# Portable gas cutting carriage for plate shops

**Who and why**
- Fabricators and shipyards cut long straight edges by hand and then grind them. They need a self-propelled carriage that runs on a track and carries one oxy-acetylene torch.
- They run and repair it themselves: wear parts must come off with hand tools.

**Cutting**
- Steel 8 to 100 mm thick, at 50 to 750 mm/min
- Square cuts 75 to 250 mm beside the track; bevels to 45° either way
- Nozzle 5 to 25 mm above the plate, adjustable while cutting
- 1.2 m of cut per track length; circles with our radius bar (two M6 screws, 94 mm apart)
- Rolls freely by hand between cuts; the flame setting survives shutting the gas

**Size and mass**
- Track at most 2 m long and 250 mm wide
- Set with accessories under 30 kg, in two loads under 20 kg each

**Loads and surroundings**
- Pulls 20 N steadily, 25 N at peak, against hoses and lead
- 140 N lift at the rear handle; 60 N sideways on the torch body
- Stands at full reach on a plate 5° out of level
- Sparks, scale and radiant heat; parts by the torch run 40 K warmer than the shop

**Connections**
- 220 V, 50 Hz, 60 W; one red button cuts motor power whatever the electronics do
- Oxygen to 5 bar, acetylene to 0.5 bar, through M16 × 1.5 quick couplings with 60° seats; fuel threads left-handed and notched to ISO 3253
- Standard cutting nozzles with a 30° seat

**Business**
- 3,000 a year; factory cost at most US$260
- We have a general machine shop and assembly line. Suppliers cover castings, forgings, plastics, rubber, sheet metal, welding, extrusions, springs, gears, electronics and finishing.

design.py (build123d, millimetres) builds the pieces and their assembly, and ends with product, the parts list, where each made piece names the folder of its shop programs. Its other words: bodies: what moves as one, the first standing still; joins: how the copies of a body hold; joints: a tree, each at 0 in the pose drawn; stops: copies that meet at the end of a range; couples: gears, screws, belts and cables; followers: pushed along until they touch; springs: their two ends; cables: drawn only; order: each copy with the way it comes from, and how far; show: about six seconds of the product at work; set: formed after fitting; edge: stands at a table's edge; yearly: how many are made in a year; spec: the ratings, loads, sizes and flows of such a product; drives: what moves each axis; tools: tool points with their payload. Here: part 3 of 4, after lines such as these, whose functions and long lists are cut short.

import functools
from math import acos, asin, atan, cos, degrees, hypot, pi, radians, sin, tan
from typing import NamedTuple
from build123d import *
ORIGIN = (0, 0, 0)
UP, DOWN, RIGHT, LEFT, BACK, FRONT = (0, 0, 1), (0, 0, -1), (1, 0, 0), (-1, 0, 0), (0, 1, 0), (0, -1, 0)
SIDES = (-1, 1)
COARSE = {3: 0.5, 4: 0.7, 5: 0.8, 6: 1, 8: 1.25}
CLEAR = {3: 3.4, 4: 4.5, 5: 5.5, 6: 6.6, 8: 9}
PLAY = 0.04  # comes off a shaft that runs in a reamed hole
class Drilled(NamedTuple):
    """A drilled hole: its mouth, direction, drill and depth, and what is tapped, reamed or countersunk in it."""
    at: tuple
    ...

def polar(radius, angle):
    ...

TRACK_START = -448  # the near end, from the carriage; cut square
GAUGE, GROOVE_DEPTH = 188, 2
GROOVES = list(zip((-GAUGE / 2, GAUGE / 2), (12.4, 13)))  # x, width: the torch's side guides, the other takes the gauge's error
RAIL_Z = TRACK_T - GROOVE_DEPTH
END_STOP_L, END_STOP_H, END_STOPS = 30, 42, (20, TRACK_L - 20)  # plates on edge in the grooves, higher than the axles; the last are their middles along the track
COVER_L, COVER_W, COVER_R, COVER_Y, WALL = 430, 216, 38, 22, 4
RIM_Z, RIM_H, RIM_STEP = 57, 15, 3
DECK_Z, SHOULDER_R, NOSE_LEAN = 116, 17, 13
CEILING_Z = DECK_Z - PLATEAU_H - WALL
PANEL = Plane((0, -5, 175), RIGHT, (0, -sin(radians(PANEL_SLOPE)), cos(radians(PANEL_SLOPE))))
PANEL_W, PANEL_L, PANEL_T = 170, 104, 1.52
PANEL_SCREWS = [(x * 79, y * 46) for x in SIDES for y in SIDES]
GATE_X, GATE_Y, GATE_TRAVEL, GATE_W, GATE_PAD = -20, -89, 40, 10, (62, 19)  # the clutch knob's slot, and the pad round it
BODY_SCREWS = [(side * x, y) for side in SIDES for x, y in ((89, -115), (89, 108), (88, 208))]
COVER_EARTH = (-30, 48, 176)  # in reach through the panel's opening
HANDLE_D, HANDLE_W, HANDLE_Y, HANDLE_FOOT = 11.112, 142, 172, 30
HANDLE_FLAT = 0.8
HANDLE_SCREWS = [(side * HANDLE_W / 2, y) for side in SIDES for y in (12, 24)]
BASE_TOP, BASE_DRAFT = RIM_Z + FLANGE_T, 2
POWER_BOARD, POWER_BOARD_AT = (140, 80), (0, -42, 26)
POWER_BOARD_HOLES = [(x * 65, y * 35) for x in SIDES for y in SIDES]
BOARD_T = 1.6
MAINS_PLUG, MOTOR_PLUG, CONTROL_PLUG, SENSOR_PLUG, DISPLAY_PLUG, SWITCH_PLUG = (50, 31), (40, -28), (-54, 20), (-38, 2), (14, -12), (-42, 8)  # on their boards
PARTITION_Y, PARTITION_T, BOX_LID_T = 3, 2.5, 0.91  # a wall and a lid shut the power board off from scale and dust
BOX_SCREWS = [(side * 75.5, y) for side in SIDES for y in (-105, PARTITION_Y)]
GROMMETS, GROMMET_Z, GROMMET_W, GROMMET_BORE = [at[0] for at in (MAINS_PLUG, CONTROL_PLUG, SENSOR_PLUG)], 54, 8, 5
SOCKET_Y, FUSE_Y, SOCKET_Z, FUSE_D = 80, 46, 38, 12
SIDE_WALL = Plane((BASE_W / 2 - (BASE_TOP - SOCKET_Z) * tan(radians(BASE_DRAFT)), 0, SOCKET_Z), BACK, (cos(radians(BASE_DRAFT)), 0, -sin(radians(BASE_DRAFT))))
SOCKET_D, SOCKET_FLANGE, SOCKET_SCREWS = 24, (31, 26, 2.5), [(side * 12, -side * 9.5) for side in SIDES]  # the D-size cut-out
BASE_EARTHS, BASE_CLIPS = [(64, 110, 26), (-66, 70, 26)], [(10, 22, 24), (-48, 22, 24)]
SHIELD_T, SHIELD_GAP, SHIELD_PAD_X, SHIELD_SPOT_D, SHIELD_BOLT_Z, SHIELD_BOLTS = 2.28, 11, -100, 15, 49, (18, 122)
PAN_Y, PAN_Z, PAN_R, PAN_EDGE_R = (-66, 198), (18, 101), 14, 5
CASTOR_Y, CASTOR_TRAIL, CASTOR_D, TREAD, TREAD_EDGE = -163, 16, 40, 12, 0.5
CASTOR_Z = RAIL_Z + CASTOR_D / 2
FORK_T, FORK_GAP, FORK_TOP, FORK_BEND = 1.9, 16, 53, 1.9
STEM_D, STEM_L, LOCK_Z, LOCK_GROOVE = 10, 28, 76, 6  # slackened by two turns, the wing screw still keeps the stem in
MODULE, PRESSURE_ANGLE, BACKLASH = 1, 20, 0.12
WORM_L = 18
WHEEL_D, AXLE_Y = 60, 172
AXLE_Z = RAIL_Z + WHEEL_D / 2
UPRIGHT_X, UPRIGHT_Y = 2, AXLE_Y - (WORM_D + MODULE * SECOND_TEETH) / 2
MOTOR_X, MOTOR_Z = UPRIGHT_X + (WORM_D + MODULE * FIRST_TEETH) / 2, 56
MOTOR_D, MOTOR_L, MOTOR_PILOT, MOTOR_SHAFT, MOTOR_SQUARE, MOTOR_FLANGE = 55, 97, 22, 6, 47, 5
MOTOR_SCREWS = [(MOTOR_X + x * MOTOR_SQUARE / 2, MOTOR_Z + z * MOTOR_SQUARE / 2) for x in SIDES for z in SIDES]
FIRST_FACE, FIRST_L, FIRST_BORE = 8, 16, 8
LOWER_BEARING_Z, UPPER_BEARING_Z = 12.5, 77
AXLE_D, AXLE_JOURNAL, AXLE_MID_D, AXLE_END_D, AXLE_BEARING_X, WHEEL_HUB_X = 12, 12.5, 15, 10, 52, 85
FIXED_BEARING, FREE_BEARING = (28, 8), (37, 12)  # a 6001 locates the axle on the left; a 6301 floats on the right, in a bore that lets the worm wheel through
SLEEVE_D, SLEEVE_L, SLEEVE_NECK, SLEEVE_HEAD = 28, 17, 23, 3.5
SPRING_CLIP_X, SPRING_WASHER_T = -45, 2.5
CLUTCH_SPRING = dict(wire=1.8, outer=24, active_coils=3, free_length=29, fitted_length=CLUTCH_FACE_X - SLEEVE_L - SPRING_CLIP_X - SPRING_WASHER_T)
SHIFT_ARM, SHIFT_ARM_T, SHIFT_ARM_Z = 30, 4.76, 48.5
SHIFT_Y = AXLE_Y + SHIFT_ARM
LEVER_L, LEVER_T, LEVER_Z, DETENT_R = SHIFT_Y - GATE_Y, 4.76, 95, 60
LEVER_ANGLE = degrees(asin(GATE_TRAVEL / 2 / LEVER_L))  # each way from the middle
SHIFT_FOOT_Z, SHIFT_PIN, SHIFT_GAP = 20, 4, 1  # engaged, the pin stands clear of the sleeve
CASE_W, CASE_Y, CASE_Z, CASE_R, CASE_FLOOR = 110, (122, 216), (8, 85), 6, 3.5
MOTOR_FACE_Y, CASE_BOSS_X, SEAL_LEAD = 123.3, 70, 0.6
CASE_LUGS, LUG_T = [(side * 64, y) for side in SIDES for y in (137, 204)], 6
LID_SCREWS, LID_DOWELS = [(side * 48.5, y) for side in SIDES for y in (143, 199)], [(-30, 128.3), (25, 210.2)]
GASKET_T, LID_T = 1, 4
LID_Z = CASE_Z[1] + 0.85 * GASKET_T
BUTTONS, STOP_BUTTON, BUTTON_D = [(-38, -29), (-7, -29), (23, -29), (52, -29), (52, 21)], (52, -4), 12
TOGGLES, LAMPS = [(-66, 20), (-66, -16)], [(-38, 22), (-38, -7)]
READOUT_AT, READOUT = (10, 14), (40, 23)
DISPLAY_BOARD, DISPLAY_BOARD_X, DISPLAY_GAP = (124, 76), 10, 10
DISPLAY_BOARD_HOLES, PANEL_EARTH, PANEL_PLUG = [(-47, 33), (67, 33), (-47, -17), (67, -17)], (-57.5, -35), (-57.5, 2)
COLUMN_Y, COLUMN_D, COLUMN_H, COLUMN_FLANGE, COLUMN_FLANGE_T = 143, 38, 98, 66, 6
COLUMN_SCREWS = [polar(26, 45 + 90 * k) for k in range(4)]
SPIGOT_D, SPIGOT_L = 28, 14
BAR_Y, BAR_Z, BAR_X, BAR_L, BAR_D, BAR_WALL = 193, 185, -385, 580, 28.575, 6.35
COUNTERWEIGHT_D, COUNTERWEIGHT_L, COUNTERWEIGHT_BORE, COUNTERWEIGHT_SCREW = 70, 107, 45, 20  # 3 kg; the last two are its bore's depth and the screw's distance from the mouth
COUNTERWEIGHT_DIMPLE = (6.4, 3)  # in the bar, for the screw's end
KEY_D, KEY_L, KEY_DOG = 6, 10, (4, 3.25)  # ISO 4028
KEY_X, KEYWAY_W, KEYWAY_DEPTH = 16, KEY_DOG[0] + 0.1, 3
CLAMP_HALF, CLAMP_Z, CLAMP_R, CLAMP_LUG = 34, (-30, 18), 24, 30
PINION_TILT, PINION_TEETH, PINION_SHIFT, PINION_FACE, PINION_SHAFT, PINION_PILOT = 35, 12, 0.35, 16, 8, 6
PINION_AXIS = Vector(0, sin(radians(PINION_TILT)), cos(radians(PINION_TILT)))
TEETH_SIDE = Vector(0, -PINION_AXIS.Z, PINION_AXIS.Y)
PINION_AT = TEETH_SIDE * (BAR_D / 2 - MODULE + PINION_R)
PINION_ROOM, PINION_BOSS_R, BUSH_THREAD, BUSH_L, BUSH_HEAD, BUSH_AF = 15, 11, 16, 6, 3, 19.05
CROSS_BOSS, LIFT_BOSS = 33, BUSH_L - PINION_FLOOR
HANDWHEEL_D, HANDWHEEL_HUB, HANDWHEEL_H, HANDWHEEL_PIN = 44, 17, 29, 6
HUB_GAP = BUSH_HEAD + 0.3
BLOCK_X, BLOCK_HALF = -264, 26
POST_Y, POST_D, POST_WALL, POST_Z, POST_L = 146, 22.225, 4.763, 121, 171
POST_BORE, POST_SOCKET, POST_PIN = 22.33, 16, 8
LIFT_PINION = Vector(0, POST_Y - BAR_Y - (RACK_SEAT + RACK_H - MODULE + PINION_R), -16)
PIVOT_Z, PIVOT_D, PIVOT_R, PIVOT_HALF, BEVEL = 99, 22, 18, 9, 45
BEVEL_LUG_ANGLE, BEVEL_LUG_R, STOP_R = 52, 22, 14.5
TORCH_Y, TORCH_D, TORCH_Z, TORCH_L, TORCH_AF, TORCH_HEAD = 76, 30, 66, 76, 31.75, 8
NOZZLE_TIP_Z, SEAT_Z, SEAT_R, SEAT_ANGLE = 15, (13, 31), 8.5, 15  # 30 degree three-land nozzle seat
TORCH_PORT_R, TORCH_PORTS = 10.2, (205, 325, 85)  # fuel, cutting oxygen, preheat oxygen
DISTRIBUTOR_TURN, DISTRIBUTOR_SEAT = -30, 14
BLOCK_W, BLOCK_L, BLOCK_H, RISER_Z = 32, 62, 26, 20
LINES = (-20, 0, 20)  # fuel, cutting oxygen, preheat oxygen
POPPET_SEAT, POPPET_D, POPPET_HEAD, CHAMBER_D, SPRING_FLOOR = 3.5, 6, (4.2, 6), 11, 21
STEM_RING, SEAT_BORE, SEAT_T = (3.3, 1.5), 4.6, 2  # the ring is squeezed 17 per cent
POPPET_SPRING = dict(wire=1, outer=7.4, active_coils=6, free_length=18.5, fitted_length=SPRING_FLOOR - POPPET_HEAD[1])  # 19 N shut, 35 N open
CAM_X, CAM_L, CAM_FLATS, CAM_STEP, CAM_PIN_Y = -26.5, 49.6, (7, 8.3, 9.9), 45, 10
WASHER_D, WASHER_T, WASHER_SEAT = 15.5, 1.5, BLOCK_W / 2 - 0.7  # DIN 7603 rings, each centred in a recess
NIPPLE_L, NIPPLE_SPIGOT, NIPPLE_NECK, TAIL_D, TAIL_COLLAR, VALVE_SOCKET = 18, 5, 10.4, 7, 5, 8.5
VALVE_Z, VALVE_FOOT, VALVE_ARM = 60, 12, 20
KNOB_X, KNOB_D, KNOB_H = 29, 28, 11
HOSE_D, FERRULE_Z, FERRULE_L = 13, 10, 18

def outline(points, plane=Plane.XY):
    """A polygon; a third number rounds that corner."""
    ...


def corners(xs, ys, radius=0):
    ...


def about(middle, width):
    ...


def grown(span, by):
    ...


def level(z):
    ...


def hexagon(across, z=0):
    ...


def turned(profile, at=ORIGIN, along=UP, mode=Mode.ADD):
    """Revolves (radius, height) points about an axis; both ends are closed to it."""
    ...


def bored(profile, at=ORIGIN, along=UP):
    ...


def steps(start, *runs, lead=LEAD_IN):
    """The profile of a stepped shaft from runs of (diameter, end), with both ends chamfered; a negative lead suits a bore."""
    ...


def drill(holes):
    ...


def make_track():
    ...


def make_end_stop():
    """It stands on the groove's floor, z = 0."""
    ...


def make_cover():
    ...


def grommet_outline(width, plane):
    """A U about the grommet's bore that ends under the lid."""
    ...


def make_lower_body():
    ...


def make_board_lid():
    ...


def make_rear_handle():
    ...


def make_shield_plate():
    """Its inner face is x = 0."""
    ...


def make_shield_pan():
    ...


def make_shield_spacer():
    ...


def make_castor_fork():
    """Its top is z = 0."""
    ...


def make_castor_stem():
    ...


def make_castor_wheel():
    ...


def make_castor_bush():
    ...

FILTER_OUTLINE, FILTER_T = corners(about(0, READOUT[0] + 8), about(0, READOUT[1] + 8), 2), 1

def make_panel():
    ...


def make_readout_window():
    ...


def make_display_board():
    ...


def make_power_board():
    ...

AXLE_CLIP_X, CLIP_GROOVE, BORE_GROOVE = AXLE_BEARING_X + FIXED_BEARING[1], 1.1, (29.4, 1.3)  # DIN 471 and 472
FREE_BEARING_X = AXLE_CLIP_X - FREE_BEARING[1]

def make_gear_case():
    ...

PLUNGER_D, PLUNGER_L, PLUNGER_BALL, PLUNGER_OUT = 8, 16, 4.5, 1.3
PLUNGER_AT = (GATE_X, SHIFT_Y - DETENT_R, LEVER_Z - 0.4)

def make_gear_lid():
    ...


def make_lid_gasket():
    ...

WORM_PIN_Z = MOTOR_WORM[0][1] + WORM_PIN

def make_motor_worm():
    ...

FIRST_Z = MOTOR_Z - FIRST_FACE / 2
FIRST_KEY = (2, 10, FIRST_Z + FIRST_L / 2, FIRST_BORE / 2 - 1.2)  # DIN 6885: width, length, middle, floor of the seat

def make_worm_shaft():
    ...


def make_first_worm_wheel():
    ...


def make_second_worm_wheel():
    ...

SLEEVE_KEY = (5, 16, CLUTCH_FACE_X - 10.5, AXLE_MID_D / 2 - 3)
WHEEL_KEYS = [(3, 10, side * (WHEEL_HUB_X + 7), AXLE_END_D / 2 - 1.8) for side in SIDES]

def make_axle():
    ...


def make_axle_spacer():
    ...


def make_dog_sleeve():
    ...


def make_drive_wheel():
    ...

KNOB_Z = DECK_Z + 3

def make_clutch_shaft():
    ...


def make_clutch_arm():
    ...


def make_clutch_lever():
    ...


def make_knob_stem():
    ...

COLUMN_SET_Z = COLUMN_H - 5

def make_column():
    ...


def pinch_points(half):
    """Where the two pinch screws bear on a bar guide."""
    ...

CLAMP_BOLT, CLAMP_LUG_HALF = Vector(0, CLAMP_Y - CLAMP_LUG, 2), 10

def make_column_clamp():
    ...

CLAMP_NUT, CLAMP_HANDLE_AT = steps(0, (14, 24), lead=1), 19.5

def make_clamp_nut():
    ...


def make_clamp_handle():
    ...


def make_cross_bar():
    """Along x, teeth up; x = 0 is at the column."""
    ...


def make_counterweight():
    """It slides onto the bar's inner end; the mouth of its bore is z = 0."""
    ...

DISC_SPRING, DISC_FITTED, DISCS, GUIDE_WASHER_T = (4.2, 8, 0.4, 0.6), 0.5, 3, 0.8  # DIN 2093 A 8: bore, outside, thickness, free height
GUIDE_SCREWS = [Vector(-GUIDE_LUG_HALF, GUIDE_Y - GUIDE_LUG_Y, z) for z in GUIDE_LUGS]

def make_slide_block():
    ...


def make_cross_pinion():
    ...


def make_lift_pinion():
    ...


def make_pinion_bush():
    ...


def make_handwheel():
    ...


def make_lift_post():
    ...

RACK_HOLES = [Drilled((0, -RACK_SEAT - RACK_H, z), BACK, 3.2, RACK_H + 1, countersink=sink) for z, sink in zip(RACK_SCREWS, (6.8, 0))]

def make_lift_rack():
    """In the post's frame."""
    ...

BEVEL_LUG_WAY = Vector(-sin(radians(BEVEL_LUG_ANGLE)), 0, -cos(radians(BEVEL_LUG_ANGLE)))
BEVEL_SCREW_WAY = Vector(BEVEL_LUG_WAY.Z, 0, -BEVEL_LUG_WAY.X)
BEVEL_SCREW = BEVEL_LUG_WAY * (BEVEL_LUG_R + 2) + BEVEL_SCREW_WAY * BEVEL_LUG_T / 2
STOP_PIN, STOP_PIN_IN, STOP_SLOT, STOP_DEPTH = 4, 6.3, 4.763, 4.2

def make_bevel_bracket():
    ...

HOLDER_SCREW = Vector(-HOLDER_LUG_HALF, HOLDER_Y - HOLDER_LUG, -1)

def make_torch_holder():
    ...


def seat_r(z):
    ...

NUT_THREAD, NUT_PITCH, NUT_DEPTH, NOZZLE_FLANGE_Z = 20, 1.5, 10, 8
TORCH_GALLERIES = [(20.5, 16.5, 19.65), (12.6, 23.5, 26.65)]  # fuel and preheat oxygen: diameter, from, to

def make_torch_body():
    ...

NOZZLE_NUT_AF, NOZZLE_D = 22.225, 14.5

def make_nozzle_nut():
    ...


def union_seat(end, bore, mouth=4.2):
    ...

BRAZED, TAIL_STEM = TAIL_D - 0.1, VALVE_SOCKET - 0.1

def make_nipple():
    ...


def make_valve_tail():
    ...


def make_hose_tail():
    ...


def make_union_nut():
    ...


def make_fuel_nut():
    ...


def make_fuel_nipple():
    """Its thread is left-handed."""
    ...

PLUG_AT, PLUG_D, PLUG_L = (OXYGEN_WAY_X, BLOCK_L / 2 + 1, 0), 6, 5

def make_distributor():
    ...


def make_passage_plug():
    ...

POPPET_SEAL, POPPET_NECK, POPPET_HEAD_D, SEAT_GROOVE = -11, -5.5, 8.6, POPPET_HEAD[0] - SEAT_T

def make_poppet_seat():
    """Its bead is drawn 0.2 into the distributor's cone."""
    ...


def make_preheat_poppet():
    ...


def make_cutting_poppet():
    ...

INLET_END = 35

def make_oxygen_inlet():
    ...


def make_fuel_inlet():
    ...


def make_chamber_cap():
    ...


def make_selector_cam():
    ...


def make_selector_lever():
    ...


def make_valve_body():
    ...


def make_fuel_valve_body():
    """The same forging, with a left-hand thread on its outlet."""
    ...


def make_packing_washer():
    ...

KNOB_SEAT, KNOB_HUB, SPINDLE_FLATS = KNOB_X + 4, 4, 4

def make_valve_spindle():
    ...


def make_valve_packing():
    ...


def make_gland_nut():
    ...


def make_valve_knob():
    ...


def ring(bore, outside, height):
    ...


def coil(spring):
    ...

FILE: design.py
def make_poppet_spring():
    return coil(POPPET_SPRING)


def make_clutch_spring():
    return coil(CLUTCH_SPRING)


# ---------------------------------------------------------------- bought parts

NUT_SIZES = {4: (7, 3.2), 5: (8, 4.7), 8: (13, 6.8)}  # across flats, height


def shank(d, length):
    turned([(d / 2 - 0.6 * COARSE[d], -length), (d / 2, 0.6 * COARSE[d] - length), (d / 2, 0)])


def make_cap_screw(d, length):
    head, key = {4: (7, 3), 5: (8.5, 4), 6: (10, 5), 8: (13, 6)}[d]
    with BuildPart() as screw:
        shank(d, length)
        turned([(head / 2, 0), (head / 2, 0.9 * d), (head / 2 - 0.1 * d, d)])
        extrude(hexagon(key, d), -d / 2, mode=Mode.SUBTRACT)
    return screw.part


def make_pan_screw(d, length):
    head, height = {3: (5.6, 2.4), 4: (8, 3.1), 5: (9.5, 3.7)}[d]
    with BuildPart() as screw:
        shank(d, length)
        turned([(head / 2, 0), (head / 2, height, 0.6 * height)])
        with BuildSketch(level(height)):
            Rectangle(d, d / 5)
            Rectangle(d / 5, d)
        extrude(amount=-height / 2, mode=Mode.SUBTRACT)
    return screw.part


def make_countersunk_screw(d, length):
    with BuildPart() as screw:
        shank(d, length)
        turned([(d / 2, -0.62 * d), (1.12 * d, 0)])
        extrude(hexagon(2), -1.2, mode=Mode.SUBTRACT)
    return screw.part


def make_hex_bolt(d, length):
    with BuildPart() as bolt:
        shank(d, length)
        extrude(hexagon(NUT_SIZES[d][0]), 5.3)
    return bolt.part


def make_set_screw(d, length):
    with BuildPart() as screw:
        shank(d, length)
        extrude(hexagon(d / 2), -2, mode=Mode.SUBTRACT)
    return screw.part


def make_key_screw():
    """The end of its dog is z = 0."""
    with BuildPart() as screw:
        turned(steps(0, KEY_DOG, (KEY_D, KEY_L), lead=0.2))
        extrude(hexagon(KEY_D / 2, KEY_L), -3.5, mode=Mode.SUBTRACT)
    return screw.part


def make_wing_screw(d, length):
    span, height = 5.2 * d, 2.6 * d  # DIN 316
    with BuildPart() as screw:
        shank(d, length)
        turned([(1.1 * d, 0), (0.9 * d, height / 2)])
        for side in SIDES:
            wing = [(side * 0.5 * d, 0.1 * height), (side * 0.6 * span, 0.55 * height, 0.7 * d), (side * 0.3 * span, 1.15 * height, 0.7 * d), (side * 0.4 * d, 0.45 * height)]
            extrude(outline(wing, Plane.XZ), 0.25 * d, both=True)
    return screw.part


def make_lock_nut(d):
    with BuildPart() as nut:
        extrude(hexagon(NUT_SIZES[d][0]), NUT_SIZES[d][1])
        turned([(0.75 * d, NUT_SIZES[d][1]), (0.64 * d, 1.24 * d)])
        Hole(d / 2)
    return nut.part


def make_dome_nut():
    with BuildPart() as nut:
        extrude(hexagon(NUT_SIZES[4][0]), NUT_SIZES[4][1])
        turned([(3.3, 0), (3.3, 8, 3.2)])
        bored(steps(0, (4, 4.8), lead=0))
    return nut.part


def make_pin(d, length):
    with BuildPart() as pin:
        turned(steps(0, (d, length), lead=d / 12))
    return pin.part


def make_spring_pin(d, length):
    """As it sits in its hole; free, it is 0.4 to 0.6 thicker."""
    with BuildPart() as pin:
        add(make_pin(d, length))
        Hole(0.3 * d)
        extrude(outline(corners((0, d), about(0, 0.12 * d))), length, mode=Mode.SUBTRACT)
    return pin.part


def make_key(width, length):
    with BuildPart() as key:
        with BuildSketch(Plane.YZ):
            SlotOverall(length, width, rotation=90)
        extrude(amount=width)
    return key.part


def make_circlip(groove, outside, thickness):
    with BuildPart() as clip:
        add(ring(groove, outside, thickness))
        extrude(outline(corners((0, outside), about(0, groove / 6))), thickness, mode=Mode.SUBTRACT)
    return clip.part


def make_o_ring(bore, cord):
    with BuildPart() as seal:
        Torus((bore + cord) / 2, cord / 2)
    return seal.part


def make_disc_spring():
    """Drawn at its free height."""
    bore, outside, thickness, height = DISC_SPRING
    with BuildPart() as disc:
        revolve(outline([(outside / 2, -height / 2), (outside / 2, thickness - height / 2), (bore / 2, height / 2), (bore / 2, height / 2 - thickness)], Plane.XZ), Axis.Z)
    return disc.part


def make_shaft_seal(d):
    with BuildPart() as seal:
        revolve(outline([(7, 0), (d / 2, 0), (d / 2, 7), (d / 2 - 1.5, 7), (d / 2 - 1.5, 1.5), (8.5, 1.5), (8, 6), (6.6, 6), (AXLE_D / 2 - 0.2, 4.8), (7, 3)], Plane.XZ), Axis.Z)
    return seal.part


MOTOR_TAGS, SENSOR_OUTLET = [(side * 15, 0, -MOTOR_L - 5) for side in SIDES], (-12, 15, -MOTOR_L - 2)


def make_motor_case():
    """The flange's face is z = 0."""
    with BuildPart() as motor:
        turned([(MOTOR_D / 2, -MOTOR_L, 4), (MOTOR_D / 2, -MOTOR_FLANGE)])
        extrude(outline(corners(about(0, MOTOR_D + 1), about(0, MOTOR_D + 1), 4)), -MOTOR_FLANGE)
        turned(steps(-1, (MOTOR_PILOT - PLAY, 3)))
        with Locations(*MOTOR_TAGS):
            Box(4.8, 0.8, 6, align=(Align.CENTER, Align.CENTER, Align.MIN))
        turned(steps(0, (6, 3)), SENSOR_OUTLET)
        bored(steps(-80, (37, -14), (MOTOR_SHAFT + PLAY, 3), lead=0))
        with GridLocations(MOTOR_SQUARE, MOTOR_SQUARE, 2, 2):
            Hole(CLEAR[4] / 2)
    return motor.part


def make_motor_rotor():
    reach = UPRIGHT_Y - MOTOR_FACE_Y
    with BuildPart() as shaft:
        turned(steps(-79, (36, -15), (MOTOR_SHAFT - 0.01, reach + WORM_L / 2 - 1)))
        drill([Drilled((MOTOR_SHAFT, 0, reach + WORM_PIN_Z), LEFT, 2, 2 * MOTOR_SHAFT)])
    return shaft.part


def make_plunger_body():
    with BuildPart() as body:
        turned(steps(-PLUNGER_L, (PLUNGER_D, 0)))
        bored(steps(-PLUNGER_BALL - 0.5, (PLUNGER_BALL + 0.06, 0), lead=0))
        extrude(outline(corners(about(0, PLUNGER_D), about(0, 1.2)), level(-PLUNGER_L)), 1.5, mode=Mode.SUBTRACT)
    return body.part


def make_plunger_ball():
    with BuildPart() as ball:
        with Locations((0, 0, PLUNGER_OUT - PLUNGER_BALL / 2)):
            Sphere(PLUNGER_BALL / 2)
    return ball.part


def make_clutch_knob():
    with BuildPart() as knob:
        turned([(7, 0), (19.5, 10.5, 15), (9.5, 30, 11.5), (0, 30)])
        bored(steps(0, (6, 12), lead=0))
    return knob.part


def make_button_body():
    """The panel's face is z = 0; it stands on the display board."""
    under = -PANEL_T - DISPLAY_GAP
    with BuildPart() as body:
        turned([(BUTTON_D / 2, under), (BUTTON_D / 2, 0), (9, 0), (8.6, 4.5)])
        bored(steps(0, (8, 4.5), lead=0))
    return body.part


def make_button_cap():
    with BuildPart() as cap:
        turned([(4, 0.5), (4, 4.5), (7.4, 4.5), (7.4, 8, 1.2)])
    return cap.part


def make_toggle_switch():
    with BuildPart() as switch:
        extrude(outline(corners(about(0, 13), about(0, 8)), level(-13)), 10)
        extrude(outline(corners(about(0, 10), about(0, 0.8)), level(-18)), 5)
        turned([(3, -3), (3, 5), (1.3, 5), (1.65, 14.7, 1.4)])
        extrude(hexagon(8, -3), 3 - PANEL_T)
    return switch.part


def make_lamp():
    """Its flange lies under the panel, on a spacer that stands on the board."""
    with BuildPart() as lamp:
        turned([(2.2, -DISPLAY_GAP), (2.2, 0), (1.5, 0), (1.5, 4.2, 1.4)])
    return lamp.part


STANDOFF_FLOOR = 3


def make_standoff():
    with BuildPart() as standoff:
        turned(steps(0, (6.5, 0.8), (5, DISPLAY_GAP), lead=0))
        bored(steps(STANDOFF_FLOOR, (3, DISPLAY_GAP), lead=0))
    return standoff.part


def make_connector(length, width, height):
    """A board header with its keyed plug in it."""
    with BuildPart() as connector:
        extrude(outline(corners(about(0, length), about(0, width))), 0.6 * height)
        extrude(outline(corners(about(0, length - 1), about(0, width - 1.6))), height)
        extrude(outline(corners(about(0, 3), (0, width / 2))), height - 1)
    return connector.part


PANEL_POLES, PLUG_FOOT_T, PANEL_PLUG_X, PANEL_PLUG_H = (-5.08, 0, 5.08), 2, (5.5, 15.5), 22  # earth, switched live, live


def make_panel_connector():
    """A screw-down header, wired from its side, with its coded plug in it."""
    with BuildPart() as connector:
        extrude(outline(corners((-3.5, PANEL_PLUG_X[0]), about(0, 8))), PLUG_FOOT_T)
        Hole(CLEAR[3] / 2)
        extrude(outline(corners(PANEL_PLUG_X, about(0, 17))), 12)
        extrude(outline(corners(grown(PANEL_PLUG_X, -0.8), about(0, 15.4))), PANEL_PLUG_H)
    return connector.part


def make_grommet():
    with BuildPart() as grommet:
        extrude(grommet_outline(GROMMET_W, Plane.XZ), PARTITION_T, both=True)
        for side in SIDES:
            extrude(grommet_outline(GROMMET_W + 3, Plane.XZ.offset(side * (PARTITION_T / 2 + 0.15))), side * 1.5)
        bored(steps(-GROMMET_W, (GROMMET_BORE, GROMMET_W), lead=0), ORIGIN, BACK)
    return grommet.part


SOCKET_TABS = [(-6, -3, -25), (0, 6, -25), (6, -3, -25)]  # live, neutral, earth


def make_mains_socket():
    width, height, thickness = SOCKET_FLANGE
    with BuildPart() as socket:
        extrude(outline(corners(about(0, width), about(0, height), 3.5)), thickness)
        turned(steps(-18, (SOCKET_D - 0.4, 1)))
        bored(steps(-15, (20, thickness), lead=0))
        extrude(outline(corners(about(0, 4), (0, 11)), level(thickness)), -14, mode=Mode.SUBTRACT)
        for x, y, z in SOCKET_TABS:
            extrude(outline(corners(about(x, 4.8), about(y, 0.8)), level(z)), 22)
        with Locations(*SOCKET_SCREWS):
            Hole(CLEAR[3] / 2)
    return socket.part


FUSE_TAGS = [(0, 0, -33), (0, -4, -30)]


def make_fuse_holder():
    with BuildPart() as holder:
        turned(steps(-26, (FUSE_D, 0), (15, 2.5), (12.5, 9)))
        with Locations(*FUSE_TAGS):
            Box(3, 0.6, 8, align=(Align.CENTER, Align.CENTER, Align.MIN))
    return holder.part


def make_panel_nut(d, across):
    with BuildPart() as nut:
        extrude(hexagon(across), 2)
        Hole(d / 2)
    return nut.part


TAG_T = 0.75
EARTH_SIZES = {3: (3.2, 5.7, 15, 6.2, 0.8), 4: (4.3, 8, 17, 7.6, 0.9)}  # the tag's hole, ring and reach; the spring washer's diameter and thickness


def make_earth_tag(d):
    hole, outside, reach, *_ = EARTH_SIZES[d]
    with BuildPart() as tag:
        add(ring(hole, outside, TAG_T))
        extrude(outline(corners((hole / 2 + 0.3, reach - 9), about(0, 3.3))), TAG_T)
        turned(steps(reach - 10, (4.3, reach), lead=0), (0, 0, 1.65), RIGHT)
    return tag.part


BLADE_REACH = 27


def make_earth_blade():
    """A screw-on blade with its latching receptacle pushed on."""
    hole, outside, *_ = EARTH_SIZES[4]
    with BuildPart() as blade:
        add(ring(hole, outside, TAG_T))
        extrude(outline(corners((hole / 2 + 0.3, 9), about(0, 6.3))), TAG_T)
        extrude(outline(corners((8, BLADE_REACH - 8), about(0, 9)), level(TAG_T / 2)), 2, both=True)
        turned(steps(BLADE_REACH - 9, (3.8, BLADE_REACH), lead=0), (0, 0, TAG_T / 2), RIGHT)
    return blade.part


def make_spring_washer(d):
    return make_circlip(d + 0.1, *EARTH_SIZES[d][3:])


CLIP_D, CLIP_T, CLIP_W, CLIP_REACH = 4, 1.2, 10, 10
CLIP_R = CLIP_D / 2 + CLIP_T


def make_cable_clip():
    """Closed, with its screw at the origin; the wires run along y."""
    with BuildPart() as clip:
        with BuildSketch(Plane.XZ):
            add(outline(corners((-CLIP_W / 2, CLIP_REACH), (0, 2 * CLIP_T))))
            with Locations((CLIP_REACH, CLIP_R)):
                Circle(CLIP_R)
                Circle(CLIP_D / 2, mode=Mode.SUBTRACT)
        extrude(amount=CLIP_W / 2, both=True)
        Hole(4.4 / 2)
    return clip.part


def make_nozzle():
    """In the torch's frame: three lands on a 30 degree cone, a cutting bore and six preheat bores."""
    tip = NOZZLE_TIP_Z - TORCH_Z
    lands = [(seat_r(z) - cut, z) for _, start, end in TORCH_GALLERIES for z, cut in ((start, 0), (start, 1.2), (end, 1), (end, 0))]
    with BuildPart() as nozzle:
        turned([(4, tip), (NOZZLE_D / 2, tip + 26), (NOZZLE_D / 2, NOZZLE_FLANGE_Z), (9, NOZZLE_FLANGE_Z), (9, SEAT_Z[0] - 2), (SEAT_R, SEAT_Z[0]), *lands, (seat_r(SEAT_Z[1] - 1), SEAT_Z[1] - 1)])
        Hole(0.8)
        drill([Drilled((*polar(2.6, 60 * k), tip), UP, 1.1, TORCH_GALLERIES[1][2] - tip - 0.5) for k in range(6)])
        drill([Drilled((*polar(9, 60 * k), start + 1.5), (*polar(-1, 60 * k), 0), 1, 6.4) for k in range(6) for _, start, _ in TORCH_GALLERIES])
    return nozzle.part


def make_coupling():
    """Quick coupling with check valve, flame filter and a tail for 8 mm hose; z = 0 is the mouth of the inlet's seat."""
    with BuildPart() as coupling:
        extrude(hexagon(19, -7), 12)
        turned([*steps(5, (17, 7), (19.5, 18), (22.5, 26), (21, 40), (14, 43), lead=0), (5.5, 45), (5, 62), (5.6, 62), (4.8, 70), (5.6, 70), (4.8, 78), (5.6, 78), (4.4, 86)])
        bored([(8, -7), (8, 1.5), (5.8, 1.5), *union_seat(0, 7, 5.8)[::-1], (2.5, union_seat(0, 7, 5.8)[0][1]), (2.5, 86)])
    return coupling.part


def make_ferrule():
    with BuildPart() as ferrule:
        turned([(5, 0), (7.2, 1.5), (7.2, 6), (6.9, 7), (7.2, 8), (7.2, 12), (6.9, 13), (7.2, 14), (7.2, FERRULE_L)])
        bored(steps(0, (BRAZED, 2), (HOSE_D, FERRULE_L), lead=0))
    return ferrule.part


# ---------------------------------------------------------------- places

def on(at, along=UP, x=None):
    return Location(Plane(at, x_dir=x, z_dir=along))


def spot(place, *point):
    return tuple((place * Pos(*point)).position)


def axis_of(place, way=UP):
    return tuple(Vector(spot(place, *way)) - place.position)


def oxygen(places):
    """Of each three, the first is the fuel's."""
    return [place for k, place in enumerate(places) if k % 3]


AT_AXLE = on((0, AXLE_Y, AXLE_Z), RIGHT, UP)
AXLE_ENDS = [on((0, AXLE_Y, AXLE_Z), (side, 0, 0), UP) for side in SIDES]
AT_UPRIGHT = on((UPRIGHT_X, UPRIGHT_Y, 0), UP, BACK)
AT_MOTOR = on((MOTOR_X, MOTOR_FACE_Y, MOTOR_Z), BACK, RIGHT)
AT_MOTOR_WORM = on((MOTOR_X, UPRIGHT_Y, MOTOR_Z), BACK, RIGHT)
AT_CLUTCH = Location((GATE_X, SHIFT_Y, 0), LEVER_ANGLE)
AT_CASTORS = [Pos(side * GAUGE / 2, CASTOR_Y, FORK_TOP) for side in SIDES]
CASTOR_AXLES = [on((side * GAUGE / 2, CASTOR_Y - CASTOR_TRAIL, CASTOR_Z), LEFT) for side in SIDES]
CASTOR_LOCKS = [on((side * (GAUGE / 2 + LOCK_GROOVE / 2 + 16), CASTOR_Y, LOCK_Z), (side, 0, 0), (0, *polar(1, angle))) for side, angle in zip(SIDES, (-50, 35))]
AT_PANEL = PANEL.location
AT_POWER_BOARD = Pos(POWER_BOARD_AT)
UNDER_DISPLAY = -DISPLAY_GAP - BOARD_T
POWER_PLUG_SIZE, CONTROL_PLUG_SIZE, SENSOR_PLUG_SIZE, SWITCH_PLUG_SIZE = (11.8, 8.5, 16), (19.9, 5.8, 10), (9.9, 5.8, 10), (7.4, 5.8, 10)
AT_POWER_PLUGS = [AT_POWER_BOARD * Pos(*at, BOARD_T) for at in (MAINS_PLUG, MOTOR_PLUG)]
AT_CONTROL_PLUGS = [AT_POWER_BOARD * Pos(*CONTROL_PLUG, BOARD_T), AT_PANEL * on((*DISPLAY_PLUG, UNDER_DISPLAY), DOWN, RIGHT)]
AT_SWITCH_PLUG = AT_PANEL * on((*SWITCH_PLUG, UNDER_DISPLAY), DOWN, BACK)
AT_SENSOR_PLUG, AT_PANEL_PLUG = AT_POWER_BOARD * Pos(*SENSOR_PLUG, BOARD_T), AT_PANEL * on((*PANEL_PLUG, -DISPLAY_GAP), DOWN, LEFT)
AT_SOCKET, AT_FUSE = (SIDE_WALL.location * Pos(X=y) for y in (SOCKET_Y, FUSE_Y))
AT_EARTHS = [on(BASE_EARTHS[0], UP, LEFT), on(BASE_EARTHS[1], UP, FRONT), on(COVER_EARTH, DOWN, LEFT)]
AT_PANEL_EARTH = AT_PANEL * on((*PANEL_EARTH, -DISPLAY_GAP), DOWN, BACK)
AT_CLIPS = [on(at, UP, FRONT) for at in BASE_CLIPS]
AT_COLUMN = Pos(0, COLUMN_Y, DECK_Z)
AT_CLAMP, AT_BLOCK = Pos(0, BAR_Y, BAR_Z), Pos(BLOCK_X, BAR_Y, BAR_Z)
GUIDES = ((AT_CLAMP, CLAMP_HALF), (AT_BLOCK, BLOCK_HALF))
COLLAR_SEATS = [AT_BLOCK * on(at, LEFT) for at in GUIDE_SCREWS]
AT_CLAMP_NUT = AT_CLAMP * on(CLAMP_BOLT + (CLAMP_LUG_HALF + 1.6, 0, 0), RIGHT, DOWN)
AT_COUNTERWEIGHT = AT_CLAMP * on((BAR_X + BAR_L - COUNTERWEIGHT_BORE, 0, 0), RIGHT, PINION_AXIS)
FEED = pi * MODULE * PINION_TEETH / 360  # mm of a slide for one degree of its handwheel
AT_PINIONS = [*[place * on(PINION_AT, PINION_AXIS, -TEETH_SIDE) * Rot(Z=place.position.X / FEED) for place, _ in GUIDES], AT_BLOCK * on(LIFT_PINION, LEFT, BACK)]
AT_BUSHES = [place * Pos(Z=top) for place, top in zip(AT_PINIONS, (CROSS_BOSS, CROSS_BOSS, LIFT_BOSS))]
AT_POST, AT_PIVOT, AT_TORCH = Pos(BLOCK_X, POST_Y, POST_Z), Pos(BLOCK_X, POST_Y, PIVOT_Z), Pos(BLOCK_X, TORCH_Y, TORCH_Z)
WING_SEATS = [*[place * on(pinch_points(half)[0], PINION_AXIS, RIGHT) for place, half in GUIDES], AT_PIVOT * on(HOLDER_SCREW, LEFT, BACK)]
WING_SLEEVE = 10
AT_BEVEL_SCREW = AT_PIVOT * on(BEVEL_SCREW, BEVEL_SCREW_WAY, BEVEL_LUG_WAY)
AT_DISTRIBUTOR = Location((0, COLUMN_Y, DECK_Z + COLUMN_H + DISTRIBUTOR_SEAT), DISTRIBUTOR_TURN)
AT_LINES = [AT_DISTRIBUTOR * on((0, y, 0), RIGHT, UP) for y in LINES]
AT_CAM = AT_DISTRIBUTOR * Pos(X=CAM_X)
AT_VALVES = [AT_DISTRIBUTOR * Location((0, y, VALVE_Z), 180 if y else 0) for y in LINES]
AT_SPINDLES = [place * on(ORIGIN, RIGHT, UP) for place in AT_VALVES]
AT_NIPPLES = [*[AT_DISTRIBUTOR * Pos(0, y, RISER_Z) for y in LINES], *[AT_TORCH * Location((*polar(TORCH_PORT_R, angle), TORCH_L), angle) for angle in TORCH_PORTS]]
RISER_UNIONS = [place * Pos(Z=NIPPLE_L) for place in AT_NIPPLES[:3]]
HOSE_UNIONS = [*[place * Pos(Z=VALVE_ARM) for place in AT_VALVES], *[place * Pos(Z=NIPPLE_L) for place in AT_NIPPLES[3:]]]
GLANDS = [place * Pos(Z=VALVE_ARM) for place in AT_SPINDLES]

if __name__ == "__main__":
    spacer, fork, stem, castor_wheel, castor_bush = make_shield_spacer(), make_castor_fork(), make_castor_stem(), make_castor_wheel(), make_castor_bush()
    drive_wheel, cross_pinion, pinion_bush, handwheel = make_drive_wheel(), make_cross_pinion(), make_pinion_bush(), make_handwheel()
    nipple, valve_tail, hose_tail, union_nut, gland_nut, ferrule = make_nipple(), make_valve_tail(), make_hose_tail(), make_union_nut(), make_gland_nut(), make_ferrule()
    valve_body, spindle, packing, knob, poppet, coupling = make_valve_body(), make_valve_spindle(), make_valve_packing(), make_valve_knob(), make_preheat_poppet(), make_coupling()
    m4x12, m4x20, m5x16, m6x16 = make_cap_screw(4, 12), make_cap_screw(4, 20), make_cap_screw(5, 16), make_cap_screw(6, 16)
    m3x6, m3x8, m4x6, m5x30 = make_pan_screw(3, 6), make_pan_screw(3, 8), make_pan_screw(4, 6), make_pan_screw(5, 30)

    lock_screw, wing_screw, button_body, button_cap = make_wing_screw(5, 16), make_wing_screw(5, 25), make_button_body(), make_button_cap()
    assembly = Compound(children=[
        Pos(Y=TRACK_START) * make_track(),  # Track-1
        *[Pos(x, TRACK_START + y, RAIL_Z) * make_end_stop() for y in END_STOPS for x, _ in GROOVES],  # End stop
        Location() * make_lower_body(),  # Lower body-1
        Location() * make_cover(),  # Cover-1
        *[on((x, y, RIM_Z), DOWN) * m4x12 for x, y in BODY_SCREWS],  # Body screw
        Pos(0, HANDLE_Y, DECK_Z + HANDLE_D / 2 - HANDLE_FLAT) * make_rear_handle(),  # Rear handle-1
        *[on((x, HANDLE_Y + y, CEILING_Z), DOWN) * m4x12 for x, y in HANDLE_SCREWS],  # Handle screw
        Pos(X=SHIELD_PAD_X - SHIELD_GAP) * make_shield_plate(),  # Shield plate-1
        on((SHIELD_PAD_X - SHIELD_GAP - SHIELD_T, sum(PAN_Y) / 2, sum(PAN_Z) / 2), LEFT, FRONT) * make_shield_pan(),  # Shield pan-1
        *[on((SHIELD_PAD_X - k * (SHIELD_GAP + SHIELD_T), y, SHIELD_BOLT_Z), LEFT) * spacer for k in range(2) for y in SHIELD_BOLTS],  # Shield spacer
        *[on((SHIELD_PAD_X - 2 * (SHIELD_GAP + SHIELD_T), y, SHIELD_BOLT_Z), LEFT) * ring(8.4, 16, 1.6) for y in SHIELD_BOLTS],  # Shield washer
        *[on((SHIELD_PAD_X - 2 * (SHIELD_GAP + SHIELD_T) - 1.6, y, SHIELD_BOLT_Z), LEFT) * make_hex_bolt(8, 40) for y in SHIELD_BOLTS],  # Shield bolt

        *[place * fork for place in AT_CASTORS],  # Castor fork
        *[place * stem for place in AT_CASTORS],  # Castor stem
        *[place * castor_wheel for place in CASTOR_AXLES],  # Castor wheel
        *[place * castor_bush for place in CASTOR_AXLES],  # Castor bush
        *[place * on((0, 0, side * (FORK_GAP / 2 + FORK_T)), (0, 0, side)) * ring(5.3, 10, 1) for place in CASTOR_AXLES for side in SIDES],  # Castor washer
        *[place * Pos(Z=FORK_GAP / 2 + FORK_T + 1) * m5x30 for place in CASTOR_AXLES],  # Castor screw
        *[place * on((0, 0, -FORK_GAP / 2 - FORK_T - 1), DOWN) * make_lock_nut(5) for place in CASTOR_AXLES],  # Castor nut
        *[place * lock_screw for place in CASTOR_LOCKS],  # Castor wing screw

        Location() * make_gear_case(),  # Gear case-1
        Pos(Z=(CASE_Z[1] + LID_Z - GASKET_T) / 2) * make_lid_gasket(),  # Lid gasket-1
        Location() * make_gear_lid(),  # Gear lid-1
        *[Pos(x, y, LID_Z + LID_T) * m4x12 for x, y in LID_SCREWS],  # Lid screw
        *[Pos(x, y, CASE_Z[1] - 4.5) * make_pin(3, 8) for x, y in LID_DOWELS],  # Lid dowel
        *[Pos(x, y, AXLE_Z + LUG_T / 2) * m6x16 for x, y in CASE_LUGS],  # Case screw
        AT_MOTOR * make_motor_case(),  # Motor-1
        AT_MOTOR * make_motor_rotor(),  # Motor rotor-1
        *[on((x, MOTOR_FACE_Y - MOTOR_FLANGE, z), FRONT) * m4x12 for x, z in MOTOR_SCREWS],  # Motor screw
        AT_MOTOR_WORM * make_motor_worm(),  # Motor worm-1
        AT_MOTOR_WORM * on((-5, 0, WORM_PIN_Z), RIGHT) * make_spring_pin(2, 10),  # Worm pin-1
        AT_UPRIGHT * make_worm_shaft(),  # Worm shaft-1
        *[AT_UPRIGHT * Pos(Z=z) * ring(6, 10.2, 6) for z in (LOWER_BEARING_Z, UPPER_BEARING_Z)],  # Worm bearing inner
        *[AT_UPRIGHT * Pos(Z=z) * ring(10.3, 19, 6) for z in (LOWER_BEARING_Z, UPPER_BEARING_Z)],  # Worm bearing outer
        AT_UPRIGHT * Pos(Z=MOTOR_Z) * make_first_worm_wheel(),  # First worm wheel-1
        AT_UPRIGHT * Pos(FIRST_KEY[3], 0, FIRST_KEY[2]) * make_key(*FIRST_KEY[:2]),  # Worm wheel key-1
        AT_UPRIGHT * Pos(Z=FIRST_Z + FIRST_L + 0.05) * make_circlip(7.6, 10.8, 0.8),  # Worm wheel circlip-1
        AT_AXLE * make_axle(),  # Axle-1
        on((UPRIGHT_X, AXLE_Y, AXLE_Z), LEFT, FRONT) * make_second_worm_wheel(),  # Second worm wheel-1
        AT_AXLE * make_axle_spacer(),  # Axle spacer-1
        AT_AXLE * make_dog_sleeve(),  # Dog sleeve-1
        AT_AXLE * Pos(SLEEVE_KEY[3], 0, SLEEVE_KEY[2]) * make_key(*SLEEVE_KEY[:2]),  # Sleeve key-1
        AT_AXLE * Pos(Z=SPRING_CLIP_X + SPRING_WASHER_T) * make_clutch_spring(),  # Clutch spring-1
        AT_AXLE * Pos(Z=SPRING_CLIP_X) * ring(15, 24, SPRING_WASHER_T),  # Spring seat washer-1
        AT_AXLE * Pos(Z=SPRING_CLIP_X - 1) * make_circlip(14.3, 18.7, 1),  # Spring seat circlip-1
        AXLE_ENDS[0] * Pos(Z=AXLE_BEARING_X) * ring(AXLE_D, 17.1, FIXED_BEARING[1]),  # Axle bearing inner-1
        AXLE_ENDS[0] * Pos(Z=AXLE_BEARING_X) * ring(17.2, *FIXED_BEARING),  # Axle bearing outer-1
        AXLE_ENDS[0] * Pos(Z=AXLE_CLIP_X + 0.05) * make_circlip(24.6, BORE_GROOVE[0], 1.2),  # Bearing circlip-1
        AXLE_ENDS[1] * Pos(Z=FREE_BEARING_X) * ring(AXLE_D, 19.5, FREE_BEARING[1]),  # Free bearing inner-1
        AXLE_ENDS[1] * Pos(Z=FREE_BEARING_X) * ring(19.6, *FREE_BEARING),  # Free bearing outer-1
        *[place * Pos(Z=AXLE_CLIP_X + 0.05) * make_circlip(11.5, 15.3, 1) for place in AXLE_ENDS],  # Axle circlip
        AXLE_ENDS[0] * on((0, 0, CASE_BOSS_X - SEAL_LEAD), DOWN) * make_shaft_seal(FIXED_BEARING[0]),  # Axle seal-1
        AXLE_ENDS[1] * on((0, 0, CASE_BOSS_X - SEAL_LEAD), DOWN) * make_shaft_seal(FREE_BEARING[0]),  # Large axle seal-1
        *[place * Pos(Z=GAUGE / 2) * drive_wheel for place in AXLE_ENDS],  # Drive wheel
        *[AT_AXLE * Pos(floor, 0, middle) * make_key(width, length) for width, length, middle, floor in WHEEL_KEYS],  # Wheel key
        *[place * Pos(Z=(GAUGE + TREAD) / 2) * ring(4.3, 16, 1.2) for place in AXLE_ENDS],  # Wheel washer
        *[place * Pos(Z=(GAUGE + TREAD) / 2 + 1.2) * make_pan_screw(4, 10) for place in AXLE_ENDS],  # Wheel screw
        AT_CLUTCH * make_clutch_shaft(),  # Clutch shaft-1
        AT_CLUTCH * Pos(Z=SHIFT_ARM_Z) * make_clutch_arm(),  # Clutch arm-1
        AT_CLUTCH * Pos(0, -SHIFT_ARM, AXLE_Z + SLEEVE_NECK / 2 + 0.7) * make_pin(SHIFT_PIN, 10),  # Shift pin-1
        AT_CLUTCH * Pos(Z=LEVER_Z) * make_clutch_lever(),  # Clutch lever-1
        AT_CLUTCH * Pos(Z=LEVER_Z + LEVER_T) * ring(5.3, 10, 1),  # Lever washer-1
        AT_CLUTCH * Pos(Z=LEVER_Z + LEVER_T + 1) * make_lock_nut(5),  # Lever nut-1
        AT_CLUTCH * Pos(0, -LEVER_L, LEVER_Z) * make_knob_stem(),  # Knob stem-1
        AT_CLUTCH * Pos(0, -LEVER_L, KNOB_Z) * make_clutch_knob(),  # Clutch knob-1
        Pos(PLUNGER_AT) * make_plunger_body(),  # Detent plunger-1
        Pos(PLUNGER_AT) * make_plunger_ball(),  # Detent ball-1

        AT_PANEL * make_panel(),  # Panel-1
        *[AT_PANEL * Pos(*at, PANEL_T) * m3x8 for at in PANEL_SCREWS],  # Panel screw
        AT_PANEL * Pos(*READOUT_AT, -FILTER_T) * make_readout_window(),  # Readout window-1
        *[AT_PANEL * Pos(*at, PANEL_T) * button_body for at in BUTTONS],  # Button
        AT_PANEL * Pos(*STOP_BUTTON, PANEL_T) * button_body,  # Stop button-1
        *[AT_PANEL * Pos(*at, PANEL_T) * button_cap for at in BUTTONS],  # Green cap
        AT_PANEL * Pos(*STOP_BUTTON, PANEL_T) * button_cap,  # Red cap-1
        *[AT_PANEL * Location((*at, PANEL_T), 90) * make_toggle_switch() for at in TOGGLES],  # Toggle switch
        *[AT_PANEL * Pos(*at, PANEL_T) * make_panel_nut(6, 8) for at in TOGGLES],  # Toggle nut
        *[AT_PANEL * Pos(*at, -2) * make_panel_nut(BUTTON_D, 14) for at in (*BUTTONS, STOP_BUTTON)],  # Button nut
        *[AT_PANEL * Pos(*at) * make_lamp() for at in LAMPS],  # Lamp
        *[AT_PANEL * on((*at, 0), DOWN) * make_standoff() for at in (*DISPLAY_BOARD_HOLES, PANEL_EARTH, PANEL_PLUG)],  # Standoff
        AT_PANEL * Pos(Z=UNDER_DISPLAY) * make_display_board(),  # Display board-1
        AT_POWER_BOARD * make_power_board(),  # Power board-1
        *[AT_PANEL * on((*at, UNDER_DISPLAY), DOWN) * m3x6 for at in DISPLAY_BOARD_HOLES],  # Board screw
        *[AT_POWER_BOARD * Pos(*at, BOARD_T) * m3x6 for at in POWER_BOARD_HOLES],  # Board screw
        *[place * make_connector(*POWER_PLUG_SIZE) for place in AT_POWER_PLUGS],  # Power connector
        *[place * make_connector(*CONTROL_PLUG_SIZE) for place in AT_CONTROL_PLUGS],  # Control connector
        AT_SWITCH_PLUG * make_connector(*SWITCH_PLUG_SIZE),  # Switch connector-1
        AT_SENSOR_PLUG * make_connector(*SENSOR_PLUG_SIZE),  # Sensor connector-1
        AT_PANEL_PLUG * make_panel_connector(),  # Panel connector-1
        AT_PANEL_PLUG * Pos(Z=PLUG_FOOT_T) * m3x8,  # Connector screw-1
        *[Pos(x, PARTITION_Y, GROMMET_Z) * make_grommet() for x in GROMMETS],  # Grommet
        Pos(Z=BASE_TOP) * make_board_lid(),  # Board lid-1
        *[Pos(x, y, BASE_TOP + BOX_LID_T) * m3x6 for x, y in BOX_SCREWS],  # Board lid screw
        AT_SOCKET * make_mains_socket(),  # Mains socket-1
        *[AT_SOCKET * Pos(*at, SOCKET_FLANGE[2]) * m3x8 for at in SOCKET_SCREWS],  # Socket screw
        AT_FUSE * make_fuse_holder(),  # Fuse holder-1
        AT_FUSE * on((0, 0, -WALL), DOWN) * make_panel_nut(FUSE_D, 14),  # Fuse nut-1
        *[place * make_earth_tag(4) for place in AT_EARTHS[:2]],  # Earth tag
        AT_EARTHS[2] * make_earth_blade(),  # Earth blade-1
        *[place * Pos(Z=TAG_T) * make_spring_washer(4) for place in AT_EARTHS],  # Earth washer
        *[place * Pos(Z=TAG_T + EARTH_SIZES[4][-1]) * m4x6 for place in AT_EARTHS],  # Earth screw
        AT_PANEL_EARTH * make_earth_tag(3),  # Panel earth tag-1
        AT_PANEL_EARTH * Pos(Z=TAG_T) * make_spring_washer(3),  # Panel earth washer-1
        AT_PANEL_EARTH * Pos(Z=TAG_T + EARTH_SIZES[3][-1]) * m3x6,  # Panel earth screw-1
        *[place * make_cable_clip() for place in AT_CLIPS],  # Cable clip
        *[place * Pos(Z=2 * CLIP_T) * ring(3.2, 7, 0.5) for place in AT_CLIPS],  # Clip washer
        *[place * Pos(Z=2 * CLIP_T + 0.5) * m3x8 for place in AT_CLIPS],  # Clip screw

        AT_COLUMN * make_column(),  # Column-1
        *[AT_COLUMN * Pos(x, y, COLUMN_FLANGE_T) * m6x16 for x, y in COLUMN_SCREWS],  # Column screw
        AT_CLAMP * make_column_clamp(),  # Column clamp-1
        AT_CLAMP * on(CLAMP_BOLT - Vector(CLAMP_LUG_HALF, 0, 0), LEFT) * make_cap_screw(8, 30),  # Clamp bolt-1
        AT_CLAMP_NUT * Pos(Z=-1.6) * ring(8.4, 16, 1.6),  # Clamp washer-1
        AT_CLAMP_NUT * make_clamp_nut(),  # Clamp nut-1
        AT_CLAMP_NUT * on((0, 0, CLAMP_HANDLE_AT), RIGHT) * make_clamp_handle(),  # Clamp handle-1
        AT_CLAMP * on(ORIGIN, TEETH_SIDE, RIGHT) * make_cross_bar(),  # Cross bar-1
        AT_COUNTERWEIGHT * make_counterweight(),  # Counterweight-1
        AT_COUNTERWEIGHT * on((BAR_D / 2 - COUNTERWEIGHT_DIMPLE[1] + 25, 0, COUNTERWEIGHT_SCREW), RIGHT, UP) * make_wing_screw(6, 25),  # Counterweight screw-1
        AT_BLOCK * make_slide_block(),  # Slide block-1
        *[place * on(Vector(KEY_X, 0, 0) - PINION_AXIS * (BAR_D / 2 - KEYWAY_DEPTH + 0.3), -PINION_AXIS) * make_key_screw() for place, _ in GUIDES],  # Key screw
        *[place * on(pinch_points(half)[1], PINION_AXIS) * m5x16 for place, half in GUIDES],  # Friction screw
        *[place * ring(4.3, 9, GUIDE_WASHER_T) for place in COLLAR_SEATS],  # Guide washer
        *[place * on((0, 0, GUIDE_WASHER_T + (k + 0.5) * DISC_FITTED), (UP, DOWN)[k % 2]) * make_disc_spring() for place in COLLAR_SEATS for k in range(DISCS)],  # Disc spring
        *[place * Pos(Z=GUIDE_WASHER_T + DISCS * DISC_FITTED) * m4x20 for place in COLLAR_SEATS],  # Guide screw
        *[place * ring(5.3, 10, WING_SLEEVE) for place in WING_SEATS],  # Wing screw sleeve
        *[place * Pos(Z=WING_SLEEVE) * wing_screw for place in WING_SEATS[1:]],  # Wing screw
        WING_SEATS[0] * Pos(Z=WING_SLEEVE) * wing_screw,  # Bar wing screw-1
        *[place * cross_pinion for place in AT_PINIONS[:2]],  # Cross pinion
        AT_PINIONS[2] * make_lift_pinion(),  # Lift pinion-1
        *[place * pinion_bush for place in AT_BUSHES],  # Pinion bush
        *[place * Pos(Z=HUB_GAP) * handwheel for place in AT_BUSHES],  # Handwheel
        *[place * on((-6, 0, HUB_GAP + HANDWHEEL_PIN), RIGHT) * make_spring_pin(3, 12) for place in AT_BUSHES],  # Handwheel pin
        AT_POST * make_lift_post(),  # Lift post-1
        AT_POST * make_lift_rack(),  # Lift rack-1
        AT_POST * on(RACK_HOLES[0].at, FRONT) * make_countersunk_screw(3, 10),  # Rack screw-1
        AT_POST * on(RACK_HOLES[1].at, FRONT) * make_pan_screw(3, 10),  # Lift stop screw-1
        AT_PIVOT * make_bevel_bracket(),  # Bevel bracket-1
        AT_POST * on((-10, 0, POST_PIN), RIGHT) * make_spring_pin(4, 20),  # Post pin-1
        AT_BEVEL_SCREW * ring(6.4, 12, 8),  # Bevel screw sleeve-1
        AT_BEVEL_SCREW * Pos(Z=8) * make_wing_screw(6, 25),  # Bevel wing screw-1
        AT_PIVOT * make_torch_holder(),  # Torch holder-1
        AT_PIVOT * on((STOP_R, -PIVOT_HALF - STOP_PIN_IN, 0), BACK) * make_pin(STOP_PIN, 10),  # Bevel stop pin-1
        AT_PIVOT * on((0, PIVOT_HALF + 0.1, 0), BACK) * make_circlip(21, 26.6, 1.2),  # Pivot circlip-1

        AT_TORCH * make_torch_body(),  # Torch body-1
        AT_TORCH * make_nozzle(),  # Nozzle-1
        AT_TORCH * make_nozzle_nut(),  # Nozzle nut-1
        AT_DISTRIBUTOR * make_distributor(),  # Distributor-1
        AT_COLUMN * on((0, -SPIGOT_D / 2 - 6 + 0.025, COLUMN_SET_Z), FRONT) * make_set_screw(5, 6),  # Distributor screw-1
        AT_DISTRIBUTOR * on(PLUG_AT, BACK) * make_passage_plug(),  # Passage plug-1
        *[place * poppet for place in AT_LINES[::2]],  # Preheat poppet
        AT_LINES[1] * make_cutting_poppet(),  # Cutting poppet-1
        *[place * Pos(Z=POPPET_SEAL) * make_o_ring(*STEM_RING) for place in AT_LINES],  # Stem O-ring
        *[place * make_poppet_seat() for place in AT_LINES],  # Poppet seat
        *[place * Pos(Z=POPPET_HEAD[1]) * make_poppet_spring() for place in AT_LINES],  # Poppet spring
        *[place * Pos(Z=WASHER_SEAT) * ring(12.2, WASHER_D, WASHER_T) for place in AT_LINES],  # Sealing washer
        AT_LINES[0] * make_fuel_inlet(),  # Fuel inlet-1
        AT_LINES[1] * make_chamber_cap(),  # Chamber cap-1
        AT_LINES[2] * make_oxygen_inlet(),  # Oxygen inlet-1
        AT_LINES[0] * Pos(Z=INLET_END) * coupling,  # Fuel coupling-1
        AT_LINES[2] * Pos(Z=INLET_END) * coupling,  # Oxygen coupling-1
        AT_CAM * make_selector_cam(),  # Selector cam-1
        AT_CAM * make_selector_lever(),  # Selector lever-1
        AT_CAM * Pos(0, CAM_PIN_Y, -8) * make_spring_pin(3, 16),  # Cam pin-1
        *[place * make_fuel_nipple() for place in AT_NIPPLES[::3]],  # Fuel nipple
        *[place * nipple for place in oxygen(AT_NIPPLES)],  # Nipple
        *[place * valve_tail for place in RISER_UNIONS],  # Valve tail
        AT_VALVES[0] * make_fuel_valve_body(),  # Fuel valve body-1
        *[place * valve_body for place in oxygen(AT_VALVES)],  # Valve body
        *[place * make_packing_washer() for place in AT_SPINDLES],  # Packing washer
        *[place * spindle for place in AT_SPINDLES],  # Valve spindle
        *[place * packing for place in GLANDS],  # Valve packing
        AT_SPINDLES[0] * Pos(Z=KNOB_X) * knob,  # Fuel knob-1
        *[place * Pos(Z=KNOB_X) * knob for place in AT_SPINDLES[1:]],  # Oxygen knob
        *[place * Pos(Z=KNOB_SEAT + KNOB_HUB) * make_dome_nut() for place in AT_SPINDLES],  # Knob nut
        *[place * make_fuel_nut() for place in (HOSE_UNIONS + RISER_UNIONS)[::3]],  # Fuel nut
        *[place * union_nut for place in oxygen(HOSE_UNIONS + RISER_UNIONS)],  # Union nut
        *[place * gland_nut for place in GLANDS],  # Gland nut
        *[place * hose_tail for place in HOSE_UNIONS],  # Hose tail
        *[place * Pos(Z=FERRULE_Z) * ferrule for place in HOSE_UNIONS],  # Ferrule
    ])


# ---------------------------------------------------------------- product

def copies(name, *numbers):
    return [f"{name}-{k}" for k in numbers]


def every(name, count):
    return copies(name, *range(1, count + 1))


def by_gas(fuel, other, sets):
    """Copies in threes: fuel, cutting oxygen, preheat oxygen."""
    return [copy for k in range(1, sets + 1) for copy in (f"{fuel}-{k}", *copies(other, 2 * k - 1, 2 * k))]


def made(material, finish, *names):
    return {name: {"folder": name.lower().replace(" ", "_"), "material": material, "finish": finish, **({"threads": THREADS[name]} if name in THREADS else {})} for name in names}


def standard(size, *names):
    return {name: {"bought": size, **({"finish": "zinc steel"} if size.startswith("ISO4762") else {})} for name in names}


def bought(name, material, finish, grams, **more):
    return {"bought": name, "material": material, "finish": finish, "grams": grams, **more}


def thread(male, d, pitch, start, end, at=ORIGIN, along=UP):
    return [{"male": male, "d": d, "pitch": pitch, "from": spot(on(at, along), 0, 0, start), "to": spot(on(at, along), 0, 0, end)}]


def circlip(size, grams):
    return bought(f"shaft circlip DIN 471 {size}", "spring steel", "blackened steel", grams, flexible=True)


def spring_pin(d, length, grams):
    return bought(f"slotted spring pin ISO 8752 {d} x {length}, heavy duty", "spring steel", "blackened steel", grams, flexible=True)


def wing(d, length, finish, grams):
    return bought(f"wing screw M{d} x {length}, DIN 316, {finish}", "steel", finish, grams, threads=thread(True, d, COARSE[d], -length, 0))


def joint(name, kind, base, moves, at, axis, **more):
    return {"name": name, "type": kind, "on": base, "moves": moves, "at": tuple(at), "axis": tuple(axis), **more}


def put(what, way=None, travel=30, **more):
    return {"put": [what] if isinstance(what, str) else what, **({"from": tuple(way), "travel": travel} if way else {}), **more}


def group(name, *inside):
    return {"group": name, "steps": list(inside)}


def route(d, finish, start, points, end, bodies=None):
    """A cable through points; it leaves the first along start, passes a grommet square, and reaches the last along end."""
    ways = [start, *[FRONT if b[1] == PARTITION_Y else ((Vector(b) - Vector(a)).normalized() + (Vector(c) - Vector(b)).normalized()).normalized()
                     for a, b, c in zip(points, points[1:], points[2:])], end]
    return {"d": d, "finish": finish, "through": [[body, tuple(at), tuple(way)] for body, at, way in zip(bodies or ["carriage"] * len(points), points, ways)]}


def in_clips(side):
    """Where one of the two clipped wires passes the clips' ends, from right to left."""
    return [spot(place, CLIP_REACH + side * CLIP_D / 4, -y, CLIP_R) for place in AT_CLIPS for y in about(0, CLIP_W + 2)]


def in_grommet(k, dx=0, dz=0):
    """A wire's way into the power board's room."""
    return GROMMETS[k] + dx, PARTITION_Y, GROMMET_Z + dz


def up_to_panel(pole):
    """Left of the clutch lever, with a bow that lets the panel lift until its plug is in reach."""
    x = -71 + 2.5 * pole
    return [(x, 22, 68), (x, 60, 94), (x, 16 + 4 * pole, 120), spot(AT_PANEL_PLUG, sum(PANEL_PLUG_X) / 2, PANEL_POLES[pole], PANEL_PLUG_H)]


CROSS_BUSH_THREAD = thread(False, BUSH_THREAD, 1, CROSS_BOSS - BUSH_L - 2, CROSS_BOSS, PINION_AT, PINION_AXIS)
